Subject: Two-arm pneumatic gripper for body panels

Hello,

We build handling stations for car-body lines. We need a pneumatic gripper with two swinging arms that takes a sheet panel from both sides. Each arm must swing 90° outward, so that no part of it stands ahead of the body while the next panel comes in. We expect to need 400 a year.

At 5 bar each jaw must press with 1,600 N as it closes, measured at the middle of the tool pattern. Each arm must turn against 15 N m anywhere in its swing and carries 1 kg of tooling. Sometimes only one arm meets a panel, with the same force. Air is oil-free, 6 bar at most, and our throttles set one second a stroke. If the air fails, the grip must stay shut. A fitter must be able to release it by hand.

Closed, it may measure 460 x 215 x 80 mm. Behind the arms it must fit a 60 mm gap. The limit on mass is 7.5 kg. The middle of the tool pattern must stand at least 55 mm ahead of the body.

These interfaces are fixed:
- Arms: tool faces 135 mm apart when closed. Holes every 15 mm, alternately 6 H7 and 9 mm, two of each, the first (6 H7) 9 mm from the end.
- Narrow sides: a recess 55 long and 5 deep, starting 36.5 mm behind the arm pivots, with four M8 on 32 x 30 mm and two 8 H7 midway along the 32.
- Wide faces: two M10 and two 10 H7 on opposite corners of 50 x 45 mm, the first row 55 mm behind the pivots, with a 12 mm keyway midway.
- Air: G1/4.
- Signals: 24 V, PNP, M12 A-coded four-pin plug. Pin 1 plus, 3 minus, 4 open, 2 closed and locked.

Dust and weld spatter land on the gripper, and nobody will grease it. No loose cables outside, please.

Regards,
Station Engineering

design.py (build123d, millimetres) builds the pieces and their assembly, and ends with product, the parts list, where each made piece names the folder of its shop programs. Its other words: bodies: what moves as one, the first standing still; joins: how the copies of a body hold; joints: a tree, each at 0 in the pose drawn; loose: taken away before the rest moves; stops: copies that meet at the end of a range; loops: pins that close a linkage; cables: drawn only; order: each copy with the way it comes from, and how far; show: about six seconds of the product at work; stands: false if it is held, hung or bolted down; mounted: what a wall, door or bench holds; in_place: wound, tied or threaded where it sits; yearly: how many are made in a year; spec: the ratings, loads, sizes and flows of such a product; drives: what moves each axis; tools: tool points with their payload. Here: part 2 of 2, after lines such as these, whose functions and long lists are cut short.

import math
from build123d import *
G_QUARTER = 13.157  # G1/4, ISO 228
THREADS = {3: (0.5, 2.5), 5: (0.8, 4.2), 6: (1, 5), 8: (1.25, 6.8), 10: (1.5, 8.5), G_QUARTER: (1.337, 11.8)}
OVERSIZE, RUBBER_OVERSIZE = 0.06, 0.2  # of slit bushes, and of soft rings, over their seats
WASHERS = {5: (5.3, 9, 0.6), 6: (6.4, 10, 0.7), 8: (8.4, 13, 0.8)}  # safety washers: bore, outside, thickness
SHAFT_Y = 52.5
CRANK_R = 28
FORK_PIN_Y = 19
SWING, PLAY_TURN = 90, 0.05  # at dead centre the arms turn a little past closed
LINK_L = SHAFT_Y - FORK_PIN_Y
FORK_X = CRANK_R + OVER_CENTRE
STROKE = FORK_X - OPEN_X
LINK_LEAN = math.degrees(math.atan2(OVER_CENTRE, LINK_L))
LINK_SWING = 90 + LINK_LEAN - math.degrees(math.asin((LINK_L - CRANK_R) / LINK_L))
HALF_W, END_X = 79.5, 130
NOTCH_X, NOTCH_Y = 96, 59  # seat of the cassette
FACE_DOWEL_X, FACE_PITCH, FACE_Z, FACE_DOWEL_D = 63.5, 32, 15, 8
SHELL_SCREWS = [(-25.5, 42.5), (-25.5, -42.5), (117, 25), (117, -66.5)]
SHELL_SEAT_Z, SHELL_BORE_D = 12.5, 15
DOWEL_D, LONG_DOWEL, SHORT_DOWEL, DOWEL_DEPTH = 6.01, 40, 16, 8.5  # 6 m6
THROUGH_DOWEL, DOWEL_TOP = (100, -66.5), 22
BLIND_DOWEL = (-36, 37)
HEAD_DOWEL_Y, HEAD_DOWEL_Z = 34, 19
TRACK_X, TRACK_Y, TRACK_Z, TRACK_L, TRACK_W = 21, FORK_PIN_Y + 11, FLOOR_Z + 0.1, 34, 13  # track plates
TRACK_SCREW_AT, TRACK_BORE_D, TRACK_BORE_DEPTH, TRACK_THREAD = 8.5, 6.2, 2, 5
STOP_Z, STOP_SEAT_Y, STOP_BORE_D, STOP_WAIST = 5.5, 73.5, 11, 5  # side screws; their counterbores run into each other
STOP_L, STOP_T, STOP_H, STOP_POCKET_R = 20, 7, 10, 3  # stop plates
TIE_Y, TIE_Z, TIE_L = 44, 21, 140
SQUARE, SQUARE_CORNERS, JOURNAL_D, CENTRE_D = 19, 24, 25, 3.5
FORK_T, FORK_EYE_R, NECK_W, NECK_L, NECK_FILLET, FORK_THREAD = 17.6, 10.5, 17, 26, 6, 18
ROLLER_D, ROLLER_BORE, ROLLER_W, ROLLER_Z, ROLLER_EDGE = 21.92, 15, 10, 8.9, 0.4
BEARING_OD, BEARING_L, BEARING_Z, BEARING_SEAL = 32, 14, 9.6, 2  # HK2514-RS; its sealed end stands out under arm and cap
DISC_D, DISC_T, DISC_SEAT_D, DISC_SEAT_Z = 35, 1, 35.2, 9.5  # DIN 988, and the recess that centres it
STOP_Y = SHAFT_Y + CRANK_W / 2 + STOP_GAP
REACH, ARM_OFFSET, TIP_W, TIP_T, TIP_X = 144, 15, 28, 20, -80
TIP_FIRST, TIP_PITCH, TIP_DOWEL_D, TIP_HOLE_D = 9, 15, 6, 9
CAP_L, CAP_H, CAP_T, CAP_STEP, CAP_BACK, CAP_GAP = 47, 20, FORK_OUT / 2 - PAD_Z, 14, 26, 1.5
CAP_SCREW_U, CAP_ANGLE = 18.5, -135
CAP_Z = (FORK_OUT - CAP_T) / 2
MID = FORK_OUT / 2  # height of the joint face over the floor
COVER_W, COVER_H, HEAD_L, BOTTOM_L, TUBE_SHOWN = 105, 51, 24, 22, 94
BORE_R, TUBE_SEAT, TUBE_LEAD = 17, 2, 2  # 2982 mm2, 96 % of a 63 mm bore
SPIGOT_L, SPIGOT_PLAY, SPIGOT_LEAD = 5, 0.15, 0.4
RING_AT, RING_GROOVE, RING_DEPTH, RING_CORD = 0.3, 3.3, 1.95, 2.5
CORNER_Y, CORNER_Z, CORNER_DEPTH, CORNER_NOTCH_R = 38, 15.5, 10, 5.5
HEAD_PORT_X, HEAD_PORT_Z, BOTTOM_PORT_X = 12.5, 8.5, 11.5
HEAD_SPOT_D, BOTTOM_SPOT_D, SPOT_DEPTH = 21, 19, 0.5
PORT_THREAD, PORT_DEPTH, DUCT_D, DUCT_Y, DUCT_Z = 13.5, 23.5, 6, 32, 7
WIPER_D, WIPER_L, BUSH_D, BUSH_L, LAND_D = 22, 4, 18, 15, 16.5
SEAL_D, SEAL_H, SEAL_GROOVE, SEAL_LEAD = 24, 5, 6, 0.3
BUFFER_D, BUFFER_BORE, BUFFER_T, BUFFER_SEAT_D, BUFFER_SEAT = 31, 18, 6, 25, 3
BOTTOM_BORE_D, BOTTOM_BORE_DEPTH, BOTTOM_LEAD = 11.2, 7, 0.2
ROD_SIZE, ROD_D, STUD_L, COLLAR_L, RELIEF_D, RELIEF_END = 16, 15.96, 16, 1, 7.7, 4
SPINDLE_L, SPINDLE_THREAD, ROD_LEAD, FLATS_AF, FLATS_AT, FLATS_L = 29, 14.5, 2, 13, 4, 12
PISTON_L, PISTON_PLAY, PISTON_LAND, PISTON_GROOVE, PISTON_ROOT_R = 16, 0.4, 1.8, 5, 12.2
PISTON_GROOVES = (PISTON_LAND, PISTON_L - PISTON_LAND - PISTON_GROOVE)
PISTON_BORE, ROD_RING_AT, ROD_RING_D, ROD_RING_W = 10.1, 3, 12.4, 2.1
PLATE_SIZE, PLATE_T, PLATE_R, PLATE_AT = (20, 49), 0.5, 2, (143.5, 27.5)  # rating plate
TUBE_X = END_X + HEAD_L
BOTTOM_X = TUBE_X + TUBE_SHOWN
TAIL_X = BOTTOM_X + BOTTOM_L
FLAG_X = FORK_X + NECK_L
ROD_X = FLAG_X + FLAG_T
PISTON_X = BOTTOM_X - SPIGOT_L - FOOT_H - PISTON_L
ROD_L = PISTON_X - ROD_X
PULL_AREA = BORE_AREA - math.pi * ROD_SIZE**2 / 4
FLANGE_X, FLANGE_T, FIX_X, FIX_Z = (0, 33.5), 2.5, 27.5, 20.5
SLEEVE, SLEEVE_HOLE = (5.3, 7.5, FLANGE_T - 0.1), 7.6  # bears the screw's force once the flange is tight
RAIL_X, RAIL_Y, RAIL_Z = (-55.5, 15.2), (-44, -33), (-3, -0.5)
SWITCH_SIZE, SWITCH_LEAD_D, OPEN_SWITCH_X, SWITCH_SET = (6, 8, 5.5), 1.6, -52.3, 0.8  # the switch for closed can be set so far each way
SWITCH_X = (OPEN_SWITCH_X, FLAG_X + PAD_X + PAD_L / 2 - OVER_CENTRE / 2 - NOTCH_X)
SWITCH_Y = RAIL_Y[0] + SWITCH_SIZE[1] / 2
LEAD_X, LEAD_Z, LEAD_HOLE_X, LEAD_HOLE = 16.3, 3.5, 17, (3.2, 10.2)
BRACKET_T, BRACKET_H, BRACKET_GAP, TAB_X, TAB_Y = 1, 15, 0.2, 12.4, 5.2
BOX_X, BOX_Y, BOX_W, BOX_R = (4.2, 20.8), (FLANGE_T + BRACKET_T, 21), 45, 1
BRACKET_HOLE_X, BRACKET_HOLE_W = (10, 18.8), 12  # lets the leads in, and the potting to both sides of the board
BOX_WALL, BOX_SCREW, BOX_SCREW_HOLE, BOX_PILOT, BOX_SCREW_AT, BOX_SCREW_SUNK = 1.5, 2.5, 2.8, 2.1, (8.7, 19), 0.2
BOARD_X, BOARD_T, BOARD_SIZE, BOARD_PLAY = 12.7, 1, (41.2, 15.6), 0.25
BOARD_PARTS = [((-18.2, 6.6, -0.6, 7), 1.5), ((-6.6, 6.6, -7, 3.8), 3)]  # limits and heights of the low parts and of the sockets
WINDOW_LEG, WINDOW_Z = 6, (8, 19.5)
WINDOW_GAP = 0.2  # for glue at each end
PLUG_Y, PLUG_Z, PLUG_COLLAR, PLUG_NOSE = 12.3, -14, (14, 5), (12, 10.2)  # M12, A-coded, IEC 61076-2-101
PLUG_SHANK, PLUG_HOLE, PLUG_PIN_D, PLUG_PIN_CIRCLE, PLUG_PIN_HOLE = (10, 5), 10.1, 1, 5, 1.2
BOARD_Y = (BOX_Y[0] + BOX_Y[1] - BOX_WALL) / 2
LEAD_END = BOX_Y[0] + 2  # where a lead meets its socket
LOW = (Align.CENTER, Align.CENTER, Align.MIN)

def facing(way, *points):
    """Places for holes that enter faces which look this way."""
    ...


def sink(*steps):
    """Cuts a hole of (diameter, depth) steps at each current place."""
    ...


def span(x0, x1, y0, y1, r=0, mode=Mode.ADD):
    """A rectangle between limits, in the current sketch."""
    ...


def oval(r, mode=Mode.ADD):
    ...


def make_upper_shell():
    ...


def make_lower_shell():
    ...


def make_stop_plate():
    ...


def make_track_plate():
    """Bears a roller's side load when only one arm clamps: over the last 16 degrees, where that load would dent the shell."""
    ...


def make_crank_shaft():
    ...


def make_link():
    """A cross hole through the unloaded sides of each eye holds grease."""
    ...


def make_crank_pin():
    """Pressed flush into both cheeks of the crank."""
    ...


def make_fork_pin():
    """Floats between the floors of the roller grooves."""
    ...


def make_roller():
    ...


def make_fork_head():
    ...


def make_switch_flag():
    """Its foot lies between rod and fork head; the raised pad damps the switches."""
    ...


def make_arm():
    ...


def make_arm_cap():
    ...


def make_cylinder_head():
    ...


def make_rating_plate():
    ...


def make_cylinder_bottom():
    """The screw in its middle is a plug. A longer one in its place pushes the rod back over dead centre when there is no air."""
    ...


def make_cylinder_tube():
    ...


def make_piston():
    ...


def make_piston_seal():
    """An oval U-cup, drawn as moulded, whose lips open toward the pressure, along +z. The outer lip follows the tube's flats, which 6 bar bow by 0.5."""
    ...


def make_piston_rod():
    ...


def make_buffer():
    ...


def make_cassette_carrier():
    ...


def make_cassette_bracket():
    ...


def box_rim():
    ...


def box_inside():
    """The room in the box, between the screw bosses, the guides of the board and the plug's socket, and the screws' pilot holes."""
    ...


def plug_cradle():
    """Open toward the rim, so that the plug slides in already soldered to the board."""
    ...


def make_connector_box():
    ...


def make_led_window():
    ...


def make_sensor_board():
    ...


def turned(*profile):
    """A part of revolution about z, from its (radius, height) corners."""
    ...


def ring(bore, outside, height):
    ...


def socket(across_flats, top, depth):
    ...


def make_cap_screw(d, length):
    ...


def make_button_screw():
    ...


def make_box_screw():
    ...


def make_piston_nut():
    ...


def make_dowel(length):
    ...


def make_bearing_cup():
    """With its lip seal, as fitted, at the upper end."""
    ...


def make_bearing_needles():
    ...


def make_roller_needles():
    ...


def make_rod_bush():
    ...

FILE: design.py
def make_rod_seal():
    """As fitted: the lips open toward the pressure, along +z."""
    r, out, h = ROD_D / 2, SEAL_D / 2, SEAL_H
    m = (r + out) / 2
    return turned((m, 0.55 * h), (m - 0.8, h), (r + 0.5, h), (r - 0.1, 0.82 * h), (r + 0.2, 0.4 * h), (r + 0.2, 0), (out - 0.2, 0), (out - 0.2, 0.4 * h), (out + 0.1, 0.82 * h), (out - 0.5, h), (m + 0.8, h))


def make_wiper():
    r, out = ROD_D / 2, (WIPER_D + RUBBER_OVERSIZE) / 2
    return turned((r - 0.1, 0), (r + 0.7, 0), (r + 1.5, 1), (out, 1), (out, WIPER_L), (r + 0.6, WIPER_L), (r + 0.6, 1.8))


def make_tube_ring():
    """An O-ring as it lies round the oval spigot."""
    with BuildPart() as o_ring:
        with BuildSketch(mode=Mode.PRIVATE) as way:
            oval(BORE_R - RING_DEPTH / 2)
        path = way.wire()
        with BuildSketch(Plane(path @ 0, z_dir=path % 0)):
            Circle(RING_CORD / 2)
        sweep(path=path)
    return o_ring.part


def make_rod_ring():
    with BuildPart() as o_ring:
        Torus(5.75, 0.75)
    return o_ring.part


def make_port_plug():
    r = G_QUARTER / 2
    with BuildPart() as plug:
        add(turned((0, -12), (r - 0.9, -12), (r, -11.1), (r, -2), (r - 1, -2), (r - 1, 0), (9, 0), (9, 2.5), (8.5, 3), (0, 3)))
        socket(6, 3, 7)
    return plug.part


def make_port_cap():
    r = G_QUARTER / 2
    return turned((0, -7), (r - 1, -7), (r, -1), (r, 0), (8.7, 0), (8.7, 2), (8.2, 2.5), (4.5, 2.5), (4, -5.5), (0, -5.5))


def make_plug_cap():
    r, length = PLUG_NOSE[0] / 2, PLUG_NOSE[1]
    return turned((r, 0.3), (r + 1.7, 0.3), (r + 1.7, length + 0.3), (r + 2.3, length + 0.3), (r + 2.3, length + 1.5), (r - 0.5, length + 1.5), (r - 1, length + 0.8), (0, length + 0.8), (0, length), (r, length))


def make_m12_plug():
    collar, nose, shank = PLUG_COLLAR, PLUG_NOSE, PLUG_SHANK
    top, tail = collar[1] + nose[1], BOX_X[1] - BOARD_X + 1
    with BuildPart() as plug:
        add(turned((0, -shank[1]), (shank[0] / 2 - 0.4, -shank[1]), (shank[0] / 2, 0.4 - shank[1]), (shank[0] / 2, 0), (collar[0] / 2, 0), (collar[0] / 2, collar[1]), (nose[0] / 2, collar[1]),
                   (nose[0] / 2, top - 0.5), (nose[0] / 2 - 0.5, top), (4.2, top), (4.2, collar[1] + 1), (0, collar[1] + 1)))
        with Locations((4.2, 0, collar[1])):  # the coding key
            Cylinder(0.7, nose[1] - 1, align=LOW)
        with Locations((0, 0, -tail)), PolarLocations(PLUG_PIN_CIRCLE / 2, 4, 45):
            Cylinder(PLUG_PIN_D / 2, tail + top - 2, align=LOW)
    return plug.part


def make_proximity_switch():
    with BuildPart() as switch:
        Box(*SWITCH_SIZE, align=LOW)
        fillet(switch.edges().filter_by(Axis.Z), 0.6)
        Hole(1.5, 4.5)
    return switch.part


def board_place():
    return Location((BOARD_X, BOARD_Y, 0), (0, 90, 0))


def plug_place():
    return Location((BOX_X[1], PLUG_Y, PLUG_Z), (0, 90, 0))


def board_room():
    with BuildPart() as room:
        with Locations((0, 0, BOARD_T / 2)):
            Box(BOARD_SIZE[0], BOX_Y[1] - BOX_Y[0] - BOX_WALL, BOARD_T + 0.15)
        for limits, height in BOARD_PARTS:
            with BuildSketch(Plane.XY.offset(BOARD_T)):
                span(*limits)
            extrude(amount=height)
    return room.part


def make_potting():
    """Clear resin as it sets round board, plug and leads: it fills the box, the plug's cradle and the holes of bracket and flange."""
    with BuildPart() as resin:
        add([box_inside().solids().sort_by(SortBy.VOLUME)[-1], plug_cradle()])
        with BuildSketch(box_rim()):
            span(*BRACKET_HOLE_X, -BRACKET_HOLE_W / 2, BRACKET_HOLE_W / 2, BRACKET_T)
        extrude(amount=BRACKET_T)
        with BuildSketch(Plane.XZ), Locations((LEAD_HOLE_X, 0)):
            RectangleRounded(*LEAD_HOLE, 1)
        extrude(amount=-FLANGE_T)
        add([board_place() * board_room(), plug_place() * make_m12_plug()], mode=Mode.SUBTRACT)
        with facing((0, -1, 0), *[(LEAD_X, 0, level * LEAD_Z) for level in (1, -1)]):
            sink((SWITCH_LEAD_D, 0), (SWITCH_LEAD_D, LEAD_END))
    return resin.part.solids().sort_by(SortBy.VOLUME)[-1]


# ---------------------------------------------------------------- the clamp
SIDES = LEVELS = (1, -1)  # right, left; upper, lower
CASSETTE = (NOTCH_X, NOTCH_Y, 0)
HEAD_PORT, BOTTOM_PORT = END_X + HEAD_PORT_X, BOTTOM_X + BOTTOM_PORT_X
PORTS = {side: [(HEAD_PORT, side * (COVER_W / 2 - SPOT_DEPTH), side * HEAD_PORT_Z), (BOTTOM_PORT, side * (COVER_W / 2 - SPOT_DEPTH), 0)] for side in SIDES}
TIES = [(TAIL_X - CORNER_DEPTH, side * TIE_Y, level * TIE_Z) for level in LEVELS for side in SIDES]
CORNERS = [(side, level) for level in LEVELS for side in SIDES]


def point(x, y, z=0):
    """A place given from the middle of the shafts, in the product's frame."""
    return [x, y, z + MID]


def at(x, y, z=0, way=None):
    """The same as a location, with the piece's z along way."""
    return Plane(point(x, y, z), z_dir=way).location if way else Location(point(x, y, z))


def on_shaft(side):
    return at(0, side * SHAFT_Y) * Rot(90 - 90 * side, 0, 0)


def on_link(side):
    return at(FORK_X, side * FORK_PIN_Y) * Rot(0, 0, side * (90 + LINK_LEAN))


def on_track(side, level):
    return Plane(point(TRACK_X, side * TRACK_Y, level * TRACK_Z), x_dir=(0, side, 0), z_dir=(0, 0, -level)).location


def on_cap(side, level):
    return on_shaft(side) * Location((0, 0, side * level * CAP_Z), (0, 0, CAP_ANGLE))


if __name__ == "__main__":
    arm, cap, crank, link, roller, stop_plate = make_arm(), make_arm_cap(), make_crank_shaft(), make_link(), make_roller(), make_stop_plate()
    crank_pin, fork_pin, roller_needles, piston_seal = make_crank_pin(), make_fork_pin(), make_roller_needles(), make_piston_seal()
    cup, needles, disc, tube_ring = make_bearing_cup(), make_bearing_needles(), ring(JOURNAL_D + 0.05, DISC_D, DISC_T), make_tube_ring()
    washer, cap_screw, side_screw = {d: ring(*size) for d, size in WASHERS.items()}, make_cap_screw(6, 25), make_cap_screw(6, 10)
    shell_screw, tie_screw, short_dowel = make_cap_screw(8, 25), make_cap_screw(6, TIE_L), make_dowel(SHORT_DOWEL)
    port_plug, port_ring, port_cap = make_port_plug(), ring(14.2, 18, 1.5), make_port_cap()
    switch, button_screw, box_screw, track_plate = make_proximity_switch(), make_button_screw(), make_box_screw(), make_track_plate()
    along_x, flat_across, cassette = (1, 0, 0), Plane.YZ.location, at(*CASSETTE)
    cap_seats = [on_cap(side, level) * Location((u, CAP_STEP, 0), (-90, 0, 0)) for side in SIDES for level in LEVELS for u in (-CAP_SCREW_U, CAP_SCREW_U)]
    plug_seat = cassette * plug_place()
    fix_seat = cassette * Location((FIX_X, FLANGE_T, FIX_Z), (-90, 0, 0))
    assembly = Compound(children=[
        at(0, 0) * make_lower_shell(),  # Lower shell-1
        at(0, 0) * make_upper_shell(),  # Upper shell-1
        *[at(*xy, SHELL_SEAT_Z) * washer[8] for xy in SHELL_SCREWS],  # Shell washer
        *[at(*xy, SHELL_SEAT_Z + WASHERS[8][2]) * shell_screw for xy in SHELL_SCREWS],  # Shell screw
        at(*THROUGH_DOWEL, DOWEL_TOP - LONG_DOWEL) * make_dowel(LONG_DOWEL),  # Long dowel-1
        at(*BLIND_DOWEL, -SHORT_DOWEL / 2) * short_dowel,  # Short dowel-1
        *[at(END_X - SHORT_DOWEL / 2, -level * HEAD_DOWEL_Y, level * HEAD_DOWEL_Z, along_x) * short_dowel for level in LEVELS],  # Short dowel
        *[at(CRANK_R, side * (STOP_Y + STOP_T), level * STOP_Z) * Rot(-90 * side, 0, 0) * stop_plate for side, level in CORNERS],  # Stop plate
        *[at(CRANK_R, side * STOP_SEAT_Y, level * STOP_Z, (0, side, 0)) * side_screw for side, level in CORNERS],  # Side screw
        *[on_track(side, level) * track_plate for side, level in CORNERS],  # Track plate
        *[on_track(side, level) * Pos(TRACK_SCREW_AT, 0, -TRACK_BORE_DEPTH) * button_screw for side, level in CORNERS],  # Track screw
        *[at(0, side * SHAFT_Y, level * BEARING_Z, (0, 0, level)) * cup for side, level in CORNERS],  # Bearing cup
        *[at(0, side * SHAFT_Y, level * BEARING_Z, (0, 0, level)) * needles for side, level in CORNERS],  # Bearing needles
        *[at(0, side * SHAFT_Y, level * (DISC_SEAT_Z - DISC_T), (0, 0, level)) * disc for side, level in CORNERS],  # Thrust disc
        *[on_shaft(side) * crank for side in SIDES],  # Crank shaft
        *[on_shaft(side) * arm for side in SIDES],  # Arm
        *[on_cap(side, level) * cap for side in SIDES for level in LEVELS],  # Arm cap
        *[seat * washer[6] for seat in cap_seats],  # Cap washer
        *[seat * Pos(0, 0, WASHERS[6][2]) * cap_screw for seat in cap_seats],  # Cap screw
        *[on_link(side) * link for side in SIDES],  # Link
        *[on_link(side) * fork_pin for side in SIDES],  # Fork pin
        *[on_link(side) * Pos(LINK_L, 0, 0) * crank_pin for side in SIDES],  # Crank pin
        *[at(FORK_X, side * FORK_PIN_Y, level * ROLLER_Z, (0, 0, level)) * roller for side, level in CORNERS],  # Roller
        *[at(FORK_X, side * FORK_PIN_Y, level * ROLLER_Z, (0, 0, level)) * roller_needles for side, level in CORNERS],  # Roller needles
        at(FORK_X, 0) * make_fork_head(),  # Fork head-1
        at(FLAG_X, 0) * make_switch_flag(),  # Switch flag-1
        at(ROD_X, 0) * Rot(0, 90, 0) * make_piston_rod(),  # Piston rod-1
        at(PISTON_X, 0) * make_piston(),  # Piston-1
        *[at(PISTON_X + x + (PISTON_GROOVE - way * PISTON_GROOVE) / 2, 0) * flat_across * Rot(90 - 90 * way, 0, 0) * piston_seal for x, way in zip(PISTON_GROOVES, (-1, 1))],  # Piston seal
        at(PISTON_X + ROD_RING_AT + ROD_RING_W / 2, 0, 0, along_x) * make_rod_ring(),  # Rod O-ring-1
        at(PISTON_X + PISTON_L, 0, 0, along_x) * make_piston_nut(),  # Piston nut-1
        at(TUBE_X, 0) * make_cylinder_head(),  # Cylinder head-1
        at(*PLATE_AT, COVER_H / 2) * make_rating_plate(),  # Rating plate-1
        at(END_X, 0, 0, along_x) * make_wiper(),  # Wiper-1
        at(END_X + WIPER_L, 0, 0, along_x) * make_rod_bush(),  # Rod bush-1
        at(TUBE_X + SPIGOT_L - BUFFER_SEAT - SEAL_GROOVE, 0, 0, along_x) * make_rod_seal(),  # Rod seal-1
        at(TUBE_X + SPIGOT_L - BUFFER_SEAT, 0, 0, along_x) * make_buffer(),  # Buffer-1
        at(TUBE_X - TUBE_SEAT, 0) * make_cylinder_tube(),  # Cylinder tube-1
        *[at(x + way * (RING_AT + RING_GROOVE / 2), 0) * flat_across * tube_ring for x, way in ((TUBE_X, 1), (BOTTOM_X, -1))],  # Tube O-ring
        at(BOTTOM_X, 0) * make_cylinder_bottom(),  # Cylinder bottom-1
        at(TAIL_X - BOTTOM_BORE_DEPTH, 0, 0, along_x) * ring(6.7, 11, 1),  # Bonded seal-1
        at(TAIL_X - BOTTOM_BORE_DEPTH + 1, 0, 0, along_x) * side_screw,  # Bottom screw-1
        *[at(*tie, along_x) * washer[6] for tie in TIES],  # Tie washer
        *[at(*tie, along_x) * Pos(0, 0, WASHERS[6][2]) * tie_screw for tie in TIES],  # Tie screw
        *[at(*seat, (0, -1, 0)) * port_ring for seat in PORTS[-1]],  # Sealing ring
        *[at(*seat, (0, -1, 0)) * Pos(0, 0, 1.5) * port_plug for seat in PORTS[-1]],  # Port plug
        *[at(*seat, (0, 1, 0)) * port_cap for seat in PORTS[1]],  # Port shipping cap
        cassette * make_cassette_carrier(),  # Cassette carrier-1
        cassette * make_cassette_bracket(),  # Cassette bracket-1
        cassette * make_connector_box(),  # Connector box-1
        cassette * Location((BOX_X[1], BOX_Y[1], WINDOW_Z[0] + WINDOW_GAP), (0, 0, 180)) * make_led_window(),  # LED window-1
        cassette * board_place() * make_sensor_board(),  # Sensor board-1
        plug_seat * make_m12_plug(),  # M12 plug-1
        cassette * make_potting(),  # Potting-1
        plug_seat * Pos(0, 0, PLUG_COLLAR[1]) * make_plug_cap(),  # Plug shipping cap-1
        *[cassette * Location((BOX_SCREW_AT[0], BOX_SCREW_SUNK, level * BOX_SCREW_AT[1]), (90, 0, 0)) * box_screw for level in LEVELS],  # Box screw
        *[cassette * Pos(x, SWITCH_Y, RAIL_Z[1]) * switch for x in SWITCH_X],  # Proximity switch
        *[cassette * Location((x, SWITCH_Y, RAIL_Z[0]), (180, 0, 0)) * button_screw for x in SWITCH_X],  # Switch screw
        fix_seat * Pos(0, 0, -FLANGE_T) * ring(*SLEEVE),  # Cassette sleeve-1
        fix_seat * washer[5],  # Cassette washer-1
        fix_seat * Pos(0, 0, WASHERS[5][2]) * make_cap_screw(5, 10),  # Cassette screw-1
    ])


def copies(name, *numbers):
    return [f"{name}-{n}" for n in numbers]


def put(names, way, travel):
    return {"put": [names] if isinstance(names, str) else names, "from": list(way), "travel": travel}


def made(folder, material, finish, **more):
    return {"folder": folder, "material": material, "finish": finish, **more}


def bought(name, material, finish, grams, **more):
    return {"bought": name, "material": material, "finish": finish, "grams": grams, **more}


def thread(male, d, start, end, pitch=None):
    return {"male": male, "d": d, "pitch": pitch or THREADS[d][0], "from": start, "to": end}


def shell_steps(name, level, numbers):
    """A shell with its bearings, track plates and stop plates."""
    return [{"put": [name]},
            *[put([f"Bearing cup-{n}", f"Bearing needles-{n}"], (0, 0, level), 20) for n in numbers],
            *[put(copies(piece, *numbers), (0, 0, -level), 20) for piece in ("Track plate", "Track screw", "Stop plate")],
            *[put(f"Side screw-{n}", (0, side, 0), 20) for n, side in zip(numbers, SIDES)]]


def crank_steps(n, side):
    """One crank gets its link, and goes into the lower shell."""
    return [{"group": f"crank {n}", "steps": [{"put": [f"Crank shaft-{n}"]}, put(f"Link-{n}", (0, -side, 0), 40), put(f"Crank pin-{n}", UP, 30)]}, put(f"@crank {n}", UP, 60)]

def arm_steps(n, side):
    """One arm with its caps; the outer screws are tightened first."""
    way, first = (1, -side, 0), 4 * n - 3
    lowered = lambda names, level: {"put": names, "path": [[12, -12 * side, 0], [0, 0, 20 * level]]}
    return [put(f"Arm-{n}", (-1, side, 0), 60),
            *[lowered([f"Arm cap-{2 * n - 1 + k}"], level) for k, level in enumerate(LEVELS)],
            *[lowered(copies("Cap washer", first + 2 * k, first + 2 * k + 1), level) for k, level in enumerate(LEVELS)],
            put(copies("Cap screw", first, first + 2), way, 35), put(copies("Cap screw", first + 1, first + 3), way, 35)]


def arm_body(n):
    four = range(4 * n - 3, 4 * n + 1)
    return [f"Crank shaft-{n}", f"Crank pin-{n}", f"Arm-{n}", *copies("Arm cap", 2 * n - 1, 2 * n), *copies("Cap washer", *four), *copies("Cap screw", *four), *copies("Bearing needles", n, n + 2)]


def switch_lead(x, *way):
    """From the back of a switch, through the flange, to its socket on the board."""
    x0, y0, z0 = NOTCH_X + x, NOTCH_Y + SWITCH_Y + SWITCH_SIZE[1] / 2, RAIL_Z[1] + SWITCH_SIZE[2] / 2
    *between, level = way
    socket_x, z = NOTCH_X + LEAD_X, level * LEAD_Z
    stations = [(point(x0, y0, z0), RIGHT), *between, (point(socket_x, NOTCH_Y - 5, z), RIGHT), (point(socket_x, NOTCH_Y + LEAD_END, z), RIGHT)]
    return {"d": SWITCH_LEAD_D, "finish": "black rubber", "through": [["housing", p, list(d)] for p, d in stations]}


UP, DOWN, BACK, FORWARD, RIGHT, LEFT = (0, 0, 1), (0, 0, -1), (1, 0, 0), (-1, 0, 0), (0, 1, 0), (0, -1, 0)
HANDS = [("right", 1, 1), ("left", -1, 2)]
ROLLERS = [f"{level} {hand} roller" for level in ("upper", "lower") for hand in ("right", "left")]
ALUMINIUM, CASE_STEEL, TOUGH_STEEL, BLACK = "aluminium 6061-T6", "case-hardening steel 16MnCr5", "alloy steel 42CrMo4", "blackened steel"
NEEDLE_BEARING = "drawn cup needle bearing HK2514-RS, 25 x 32 x 14, with a lip seal, greased"
AIR_BAR = 6
CLAMP_FORCE = 1600  # N on each jaw, just before dead centre
SWING_MOMENT = 15000  # N mm on each arm, anywhere in its swing
SHIPPING_CAPS, CAP_LIFT = [("head port cap", "Port shipping cap-1", PORTS[1][0], RIGHT), ("bottom port cap", "Port shipping cap-2", PORTS[1][1], RIGHT),
                           ("plug cap", "Plug shipping cap-1", (NOTCH_X + BOX_X[1], NOTCH_Y + PLUG_Y, PLUG_Z), BACK)], 20
JAW = [(-REACH + TIP_FIRST + 1.5 * TIP_PITCH, side * (SHAFT_Y + ARM_OFFSET)) for side in SIDES]  # middle of each tip's pattern

product = {
    "name": "Double-arm pneumatic toggle clamp, size 63, 2 x 90 degrees",
    "yearly": 400,
    "pieces": {
        "Lower shell": made("lower_shell", ALUMINIUM, "#c9c9bf anodised aluminium"),
        "Upper shell": made("upper_shell", ALUMINIUM, "#c9c9bf anodised aluminium"),
        "Stop plate": made("stop_plate", "steel C45", "ground steel"),
        "Track plate": made("track_plate", CASE_STEEL, "ground steel"),
        "Crank shaft": made("crank_shaft", CASE_STEEL, "ground steel"),
        "Arm": made("arm", TOUGH_STEEL, "#6b3d38 paint"),
        "Arm cap": made("arm_cap", TOUGH_STEEL, BLACK),
        "Link": made("link", CASE_STEEL, "phosphated steel"),
        "Fork pin": made("fork_pin", CASE_STEEL, "ground steel"),
        "Crank pin": made("crank_pin", CASE_STEEL, "ground steel"),
        "Roller": made("roller", "bearing steel 100Cr6", "ground steel"),
        "Fork head": made("fork_head", CASE_STEEL, "phosphated steel", threads=[thread(False, 10, [NECK_L, 0, 0], [NECK_L - FORK_THREAD, 0, 0])]),
        "Switch flag": made("switch_flag", "steel DC01", "zinc steel"),
        "Piston rod": made("piston_rod", "steel C45", "chrome", threads=[thread(True, 10, [0, 0, -STUD_L], [0, 0, -RELIEF_END]), thread(True, 10, [0, 0, ROD_L + SPINDLE_L], [0, 0, ROD_L + SPINDLE_L - SPINDLE_THREAD])]),
        "Piston": made("piston", ALUMINIUM, "aluminium"),
        "Piston seal": made("piston_seal", "rubber NBR", "black rubber"),
        "Cylinder head": made("cylinder_head", ALUMINIUM, "#cfd0cc anodised aluminium"),
        "Rating plate": made("rating_plate", "aluminium 5052-H32", "#6e7172 anodised aluminium"),
        "Cylinder tube": made("cylinder_tube", ALUMINIUM, "#e2e3e0 anodised aluminium"),
        "Cylinder bottom": made("cylinder_bottom", ALUMINIUM, "#cfd0cc anodised aluminium"),
        "Buffer": made("buffer", "TPU", "#c98a2b plastic"),
        "Cassette carrier": made("cassette_carrier", "PA6-GF30", "black plastic"),
        "Cassette bracket": made("cassette_bracket", "stainless steel 304", "stainless steel"),
        "Connector box": made("connector_box", "PA6-GF30", "black plastic"),
        "LED window": made("led_window", "PC", "clear"),
        "Sensor board": made("sensor_board", "FR4", "green"),
        "Shell screw": {"bought": "ISO4762 M8x25", "finish": BLACK},
        "Side screw": {"bought": "ISO4762 M6x10", "finish": BLACK},
        "Cap screw": {"bought": "ISO4762 M6x25", "finish": BLACK},
        "Bottom screw": {"bought": "ISO4762 M6x10", "finish": BLACK},
        "Tie screw": {"bought": f"ISO4762 M6x{TIE_L}", "finish": "zinc steel"},
        "Cassette screw": {"bought": "ISO4762 M5x10", "finish": BLACK},
        "Track screw": {"bought": "ISO7380 M3x6"},
        "Switch screw": {"bought": "ISO7380 M3x6"},
        "Piston nut": {"bought": "ISO7040 M10"},
        "Box screw": bought("countersunk thread-forming screw for plastics 2.5 x 10", "steel", "zinc steel", 0.35, threads=[thread(True, BOX_SCREW, [0, 0, -BOX_SCREW / 2], [0, 0, -10], -1.12)]),
        "Shell washer": bought("safety washer 8.4 x 13 x 0.8", "spring steel", BLACK, 0.5),
        "Cap washer": bought("safety washer 6.4 x 10 x 0.7", "spring steel", BLACK, 0.25),
        "Tie washer": bought("safety washer 6.4 x 10 x 0.7, zinc plated", "spring steel", "zinc steel", 0.25),
        "Cassette washer": bought("safety washer 5.3 x 9 x 0.6", "spring steel", BLACK, 0.2),
        "Cassette sleeve": bought("compression limiter for M5, 5.3 x 7.5 x 2.4", "steel", "zinc steel", 0.4),
        "Long dowel": bought("hardened dowel pin 6 m6 x 40, steel, ISO 8734", "hardened steel, 60 HRC", "ground steel", 8.9),
        "Short dowel": bought("hardened dowel pin 6 m6 x 16, steel, ISO 8734", "hardened steel, 60 HRC", "ground steel", 3.5),
        "Bearing cup": bought(NEEDLE_BEARING, "case-hardened sheet steel", "bright steel", 15.5),
        "Bearing needles": bought(NEEDLE_BEARING, "bearing steel 100Cr6 needles in a steel cage", "bright steel", 8.5),
        "Roller needles": bought("needle roller and cage bearing K12x15x10, 6.1 kN static", "bearing steel 100Cr6 needles in a cage", "bright steel", 3),
        "Thrust disc": bought("shim ring 25 x 35 x 1, steel, DIN 988", "steel strip, cold rolled", "steel", 3.7),
        "Rod bush": bought("wrapped composite bush 16 x 18 x 15", "mild steel strip with sintered bronze and PTFE lining", "tin-plated steel", 6),
        "Rod seal": bought("rod seal 16 x 24 x 5, polyurethane u-cup", "polyurethane 93 shore a", "blue", 1.2),
        "Wiper": bought("rod wiper 16 x 22 x 3/4, polyurethane", "polyurethane 93 shore a", "blue", 0.8),
        "Tube O-ring": bought("O-ring 68 x 2.5, NBR 70", "rubber NBR", "black rubber", 1.3),
        "Rod O-ring": {"bought": "ORING 10x1.5", "material": "rubber NBR"},
        "Bonded seal": bought("bonded seal M6, 6.7 x 11 x 1, nitrile, 400 bar", "zinc steel with a nitrile lip", "zinc steel", 0.35),
        "Port plug": bought("screw plug DIN908 G1/4, steel, hexagon socket 6", "mild steel S235", "zinc steel", 16.1, threads=[thread(True, G_QUARTER, [0, 0, -2], [0, 0, -12])]),
        "Sealing ring": bought("flat sealing ring DIN 7603 14 x 18 x 1.5, aluminium", "aluminium, soft", "aluminium", 0.4),
        "Port shipping cap": bought("push-in shipping cap for G1/4", "LDPE", "white plastic", 0.8),
        "Plug shipping cap": bought("push-on shipping cap for M12 plugs", "LDPE", "white plastic", 0.9),
        "M12 plug": bought("circular connector M12 A, 4 pins, male, board mount, 250 V, 4 A", "PA66 with brass pins", "black plastic", 5),
        "Potting": bought("two-part polyurethane potting resin, smoked translucent", "polyurethane resin", "#34373a translucent plastic", 7),
        "Proximity switch": bought("inductive proximity switch, flush, PNP, normally open, 10-30 V, 100 mA, range 2.5 mm, with lead and JST SH plug", "PBT, potted", "black plastic", 1.5, threads=[thread(False, 3, [0, 0, 0], [0, 0, 4.5])]),
    },
    "bodies": {
        "housing": ["Lower shell-1"],
        "piston": ["Piston rod-1", "Piston-1", *copies("Piston seal", 1, 2), "Rod O-ring-1", "Piston nut-1", "Fork head-1", *copies("Fork pin", 1, 2), "Switch flag-1"],
        **{f"{hand} link": [f"Link-{n}"] for hand, _, n in HANDS},
        **{f"{hand} arm": arm_body(n) for hand, _, n in HANDS},
        **{name: [f"Roller-{n}", f"Roller needles-{n}"] for n, name in enumerate(ROLLERS, 1)},
        **{name: [copy] for name, copy, *_ in SHIPPING_CAPS},
    },
    # The wiper is backed by the end faces of the shells. The M12 plug is glued in its cradle, and the potting bonds to all that it touches.
    "joins": [
        *[[f"Bearing cup-{n}", "Upper shell-1" if n < 3 else "Lower shell-1", "press"] for n in (1, 2, 3, 4)],
        ["Long dowel-1", "Lower shell-1", "press"], ["Short dowel-1", "Lower shell-1", "press"], ["Short dowel-2", "Upper shell-1", "press"], ["Short dowel-3", "Lower shell-1", "press"],
        *[[f"Crank pin-{n}", f"Crank shaft-{n}", "press"] for n in (1, 2)],
        ["Rod bush-1", "Cylinder head-1", "press"], ["Wiper-1", "Cylinder head-1", "press"], ["Buffer-1", "Cylinder head-1", "snap"],
        ["Rating plate-1", "Cylinder head-1", "glue"], ["LED window-1", "Connector box-1", "glue"], ["M12 plug-1", "Connector box-1", "glue"], ["M12 plug-1", "Sensor board-1", "solder"],
        ["Potting-1", "Connector box-1", "glue"],
    ],
    "joints": [
        {"name": "piston", "type": "slide", "on": "housing", "moves": "piston", "at": point(PISTON_X, 0), "axis": FORWARD, "range": [0, STROKE]},
        *[{"name": f"{hand} arm", "type": "hinge", "on": "housing", "moves": f"{hand} arm", "at": point(0, side * SHAFT_Y), "axis": [0, 0, -side], "range": [-PLAY_TURN, SWING + PLAY_TURN]} for hand, side, _ in HANDS],
        *[{"name": f"{hand} link", "type": "hinge", "on": "piston", "moves": f"{hand} link", "at": point(FORK_X, side * FORK_PIN_Y), "axis": [0, 0, -side], "range": [0, LINK_SWING]} for hand, side, _ in HANDS],
        *[{"name": name, "type": "hinge", "on": "piston", "moves": name, "at": point(FORK_X, side * FORK_PIN_Y, level * (ROLLER_Z + ROLLER_W / 2)), "axis": UP} for name, (side, level) in zip(ROLLERS, CORNERS)],
        *[{"name": name, "type": "slide", "on": "housing", "moves": name, "at": point(*seat), "axis": way, "range": [0, CAP_LIFT], "loose": True} for name, _, seat, way in SHIPPING_CAPS],
    ],
    "loops": [{"between": [f"{hand} link", f"{hand} arm"], "at": point(CRANK_R, side * SHAFT_Y), "axis": UP} for hand, side, _ in HANDS],
    # Closed, the piston stands on the bottom and the links hold the arms both ways. The stop plates only catch a blow that drives an arm past closed.
    "stops": [{"joint": "piston", "at": 0, "between": ["Piston-1", "Cylinder bottom-1"]}, {"joint": "piston", "at": STROKE, "between": ["Piston-1", "Buffer-1"]}],
    # The closing pull at 5 and at 6 bar, of which the lip seals take about 100 N; the opening push is 7 % more. The plant's throttles set a stroke to one second.
    "drives": [{"joint": "piston", "by": ["Cylinder tube-1", "Piston-1"], "rated": round(0.5 * PULL_AREA), "peak": round(0.6 * PULL_AREA), "speed": round(STROKE)}],
    "tools": [{"on": f"Arm-{n}", "at": point(*jaw), "payload_kg": 1} for n, jaw in enumerate(JAW, 1)],  # contour blocks
    # Air: 6 bar at most from the plant's 5/2 valve and throttles; the head's right port closes the clamp, the bottom's opens it.
    # Supply: 10 to 30 V DC, 32 mA, from the controller on M12 pins 1 (+) and 3 (-), through the board's polarity diode.
    # Switch 1 (open): three-core lead to socket J2, yellow LED, M12 pin 4. Switch 2 (closed): lead to J3, red LED, pin 2. Green LED: supply.
    # The stop circuit is the plant's: it vents the valve, and the toggle keeps a closed clamp shut. The shipping caps come off before use.
    "cables": [switch_lead(SWITCH_X[0], (point(FACE_DOWEL_X, 38, LEAD_Z), BACK), (point(NOTCH_X, 40, LEAD_Z), BACK), 1),
               switch_lead(SWITCH_X[1], (point(NOTCH_X + LEAD_X, 42, RAIL_Z[1] + SWITCH_SIZE[2] / 2), RIGHT), -1)],
    # Pins, eyes, needles and tracks are packed for life with lithium grease with MoS2; bore and seals get pneumatic grease.
    # The closed ends of the grooves centre the lower rollers, and the fork head is brought over them to take its pins.
    # The tube squares the oval piston before its nut is tightened.
    # The plug is soldered to the bare board. The leads are plugged in before the box is screwed down; it is then potted through their hole, with the cradle taped over.
    # The switch for closed is set to trip with the piston half a millimetre short of the bottom.
    "order": [
        *shell_steps("Lower shell-1", -1, (3, 4)),
        put(["Long dowel-1", "Short dowel-1"], UP, 30),
        put(copies("Thrust disc", 3, 4), UP, 20), put(copies("Roller", 3, 4), UP, 25), put(copies("Roller needles", 3, 4), UP, 25),
        *crank_steps(1, 1), *crank_steps(2, -1),
        {"put": ["Fork head-1"], "path": [[-30, 0, 0], [0, 0, 45]]}, put(copies("Fork pin", 1, 2), UP, 55),
        {"put": ["Switch flag-1"], "path": [[3, 0, 0], [0, 0, 45]]}, put("Piston rod-1", BACK, 95),
        put(copies("Thrust disc", 1, 2), UP, 35), put(copies("Roller needles", 1, 2), UP, 30), put(copies("Roller", 1, 2), UP, 30),
        {"group": "upper shell", "steps": shell_steps("Upper shell-1", 1, (1, 2))},
        put("@upper shell", UP, 50),
        put(copies("Shell washer", 1, 2, 3, 4), UP, 25), put(copies("Shell screw", 1, 2, 3, 4), UP, 45),
        put(copies("Short dowel", 2, 3), BACK, 20),
        {"group": "head", "steps": [{"put": ["Cylinder head-1"]}, put("Rod bush-1", FORWARD, 25), put("Wiper-1", FORWARD, 15), put("Rod seal-1", BACK, 20), put("Buffer-1", BACK, 15), put("Tube O-ring-1", BACK, 15)]},
        put("@head", BACK, 125),
        {"group": "piston", "steps": [{"put": ["Piston-1"]}, put("Piston seal-1", FORWARD, 15), put("Piston seal-2", BACK, 15), put("Rod O-ring-1", FORWARD, 10)]},
        put("@piston", BACK, 40), put("Cylinder tube-1", BACK, 105), put("Piston nut-1", BACK, 25),
        {"group": "bottom", "steps": [{"put": ["Cylinder bottom-1"]}, put("Tube O-ring-2", FORWARD, 15), put("Bonded seal-1", BACK, 15), put("Bottom screw-1", BACK, 30)]},
        put("@bottom", BACK, 25),
        put(copies("Tie washer", 1, 2, 3, 4), BACK, 20), put(copies("Tie screw", 1, 2, 3, 4), BACK, TIE_L + 15),
        put(copies("Sealing ring", 1, 2), LEFT, 10), put(copies("Port plug", 1, 2), LEFT, 20),
        {"group": "board", "steps": [{"put": ["Sensor board-1"]}, put("M12 plug-1", BACK, 15)]},
        {"group": "connector", "steps": [{"put": ["Connector box-1"]}, put("LED window-1", RIGHT, 12), put("@board", LEFT, 22)]},
        {"group": "cassette", "steps": [{"put": ["Cassette carrier-1"]}, put("Cassette bracket-1", RIGHT, 20), put("@connector", RIGHT, 20), put(copies("Box screw", 1, 2), LEFT, 15),
                                        {"put": ["Potting-1"], "in_place": "poured"}, put(copies("Proximity switch", 1, 2), UP, 15), put(copies("Switch screw", 1, 2), DOWN, 12)]},
        {"put": ["@cassette"], "path": [[0, 45, 0], [75, 0, 0]]},
        put("Cassette sleeve-1", RIGHT, 20), put("Cassette washer-1", RIGHT, 20), put("Cassette screw-1", RIGHT, 30),
        *arm_steps(1, 1), *arm_steps(2, -1),
        put("Rating plate-1", UP, 10), put(copies("Port shipping cap", 1, 2), RIGHT, 12), put("Plug shipping cap-1", BACK, 15),
    ],
    "show": [{"move": {name: CAP_LIFT for name, *_ in SHIPPING_CAPS}, "seconds": 0.5}, *[{"move": {"piston": to}, "seconds": 1.3} for to in (STROKE, 0, STROKE, 0)],
             {"move": {name: 0 for name, *_ in SHIPPING_CAPS}, "seconds": 0.5}],
    "stands": False,
    "mounted": ["Lower shell-1"],
    "spec": {
        "grams": 6522, "size": [414, 191, 69], "volts": 24,
        "mates": [["Cylinder head-1", "G1/4"], ["Cylinder bottom-1", "G1/4"], *[[f"{name} shell-1", size] for name in ("Upper", "Lower") for size in ("M8", "M10")]],
        "flows": [{"of": "air", "bar": AIR_BAR, "in": point(x, y - PORT_THREAD, z), "out": point(room, DUCT_Y), "bore": DUCT_D - 1}
                  for (x, y, z), room in zip(PORTS[1], (TUBE_X + TUBE_SHOWN / 2, BOTTOM_X - SPIGOT_L - 0.5))],
        "loads": [{"in": "Cylinder tube-1", "bar": AIR_BAR}, *[{"on": f"Arm-{n}", "newtons": CLAMP_FORCE, "way": [0, side, 0], "at": point(*jaw)} for (_, side, n), jaw in zip(HANDS, JAW)]],
        "work": [{"drive": "piston", "by": "fluid", "out": f"{hand} arm", "travel": SWING, "newtons": SWING_MOMENT, "rated": round(0.5 * PULL_AREA)} for hand, *_ in HANDS],
    },
}
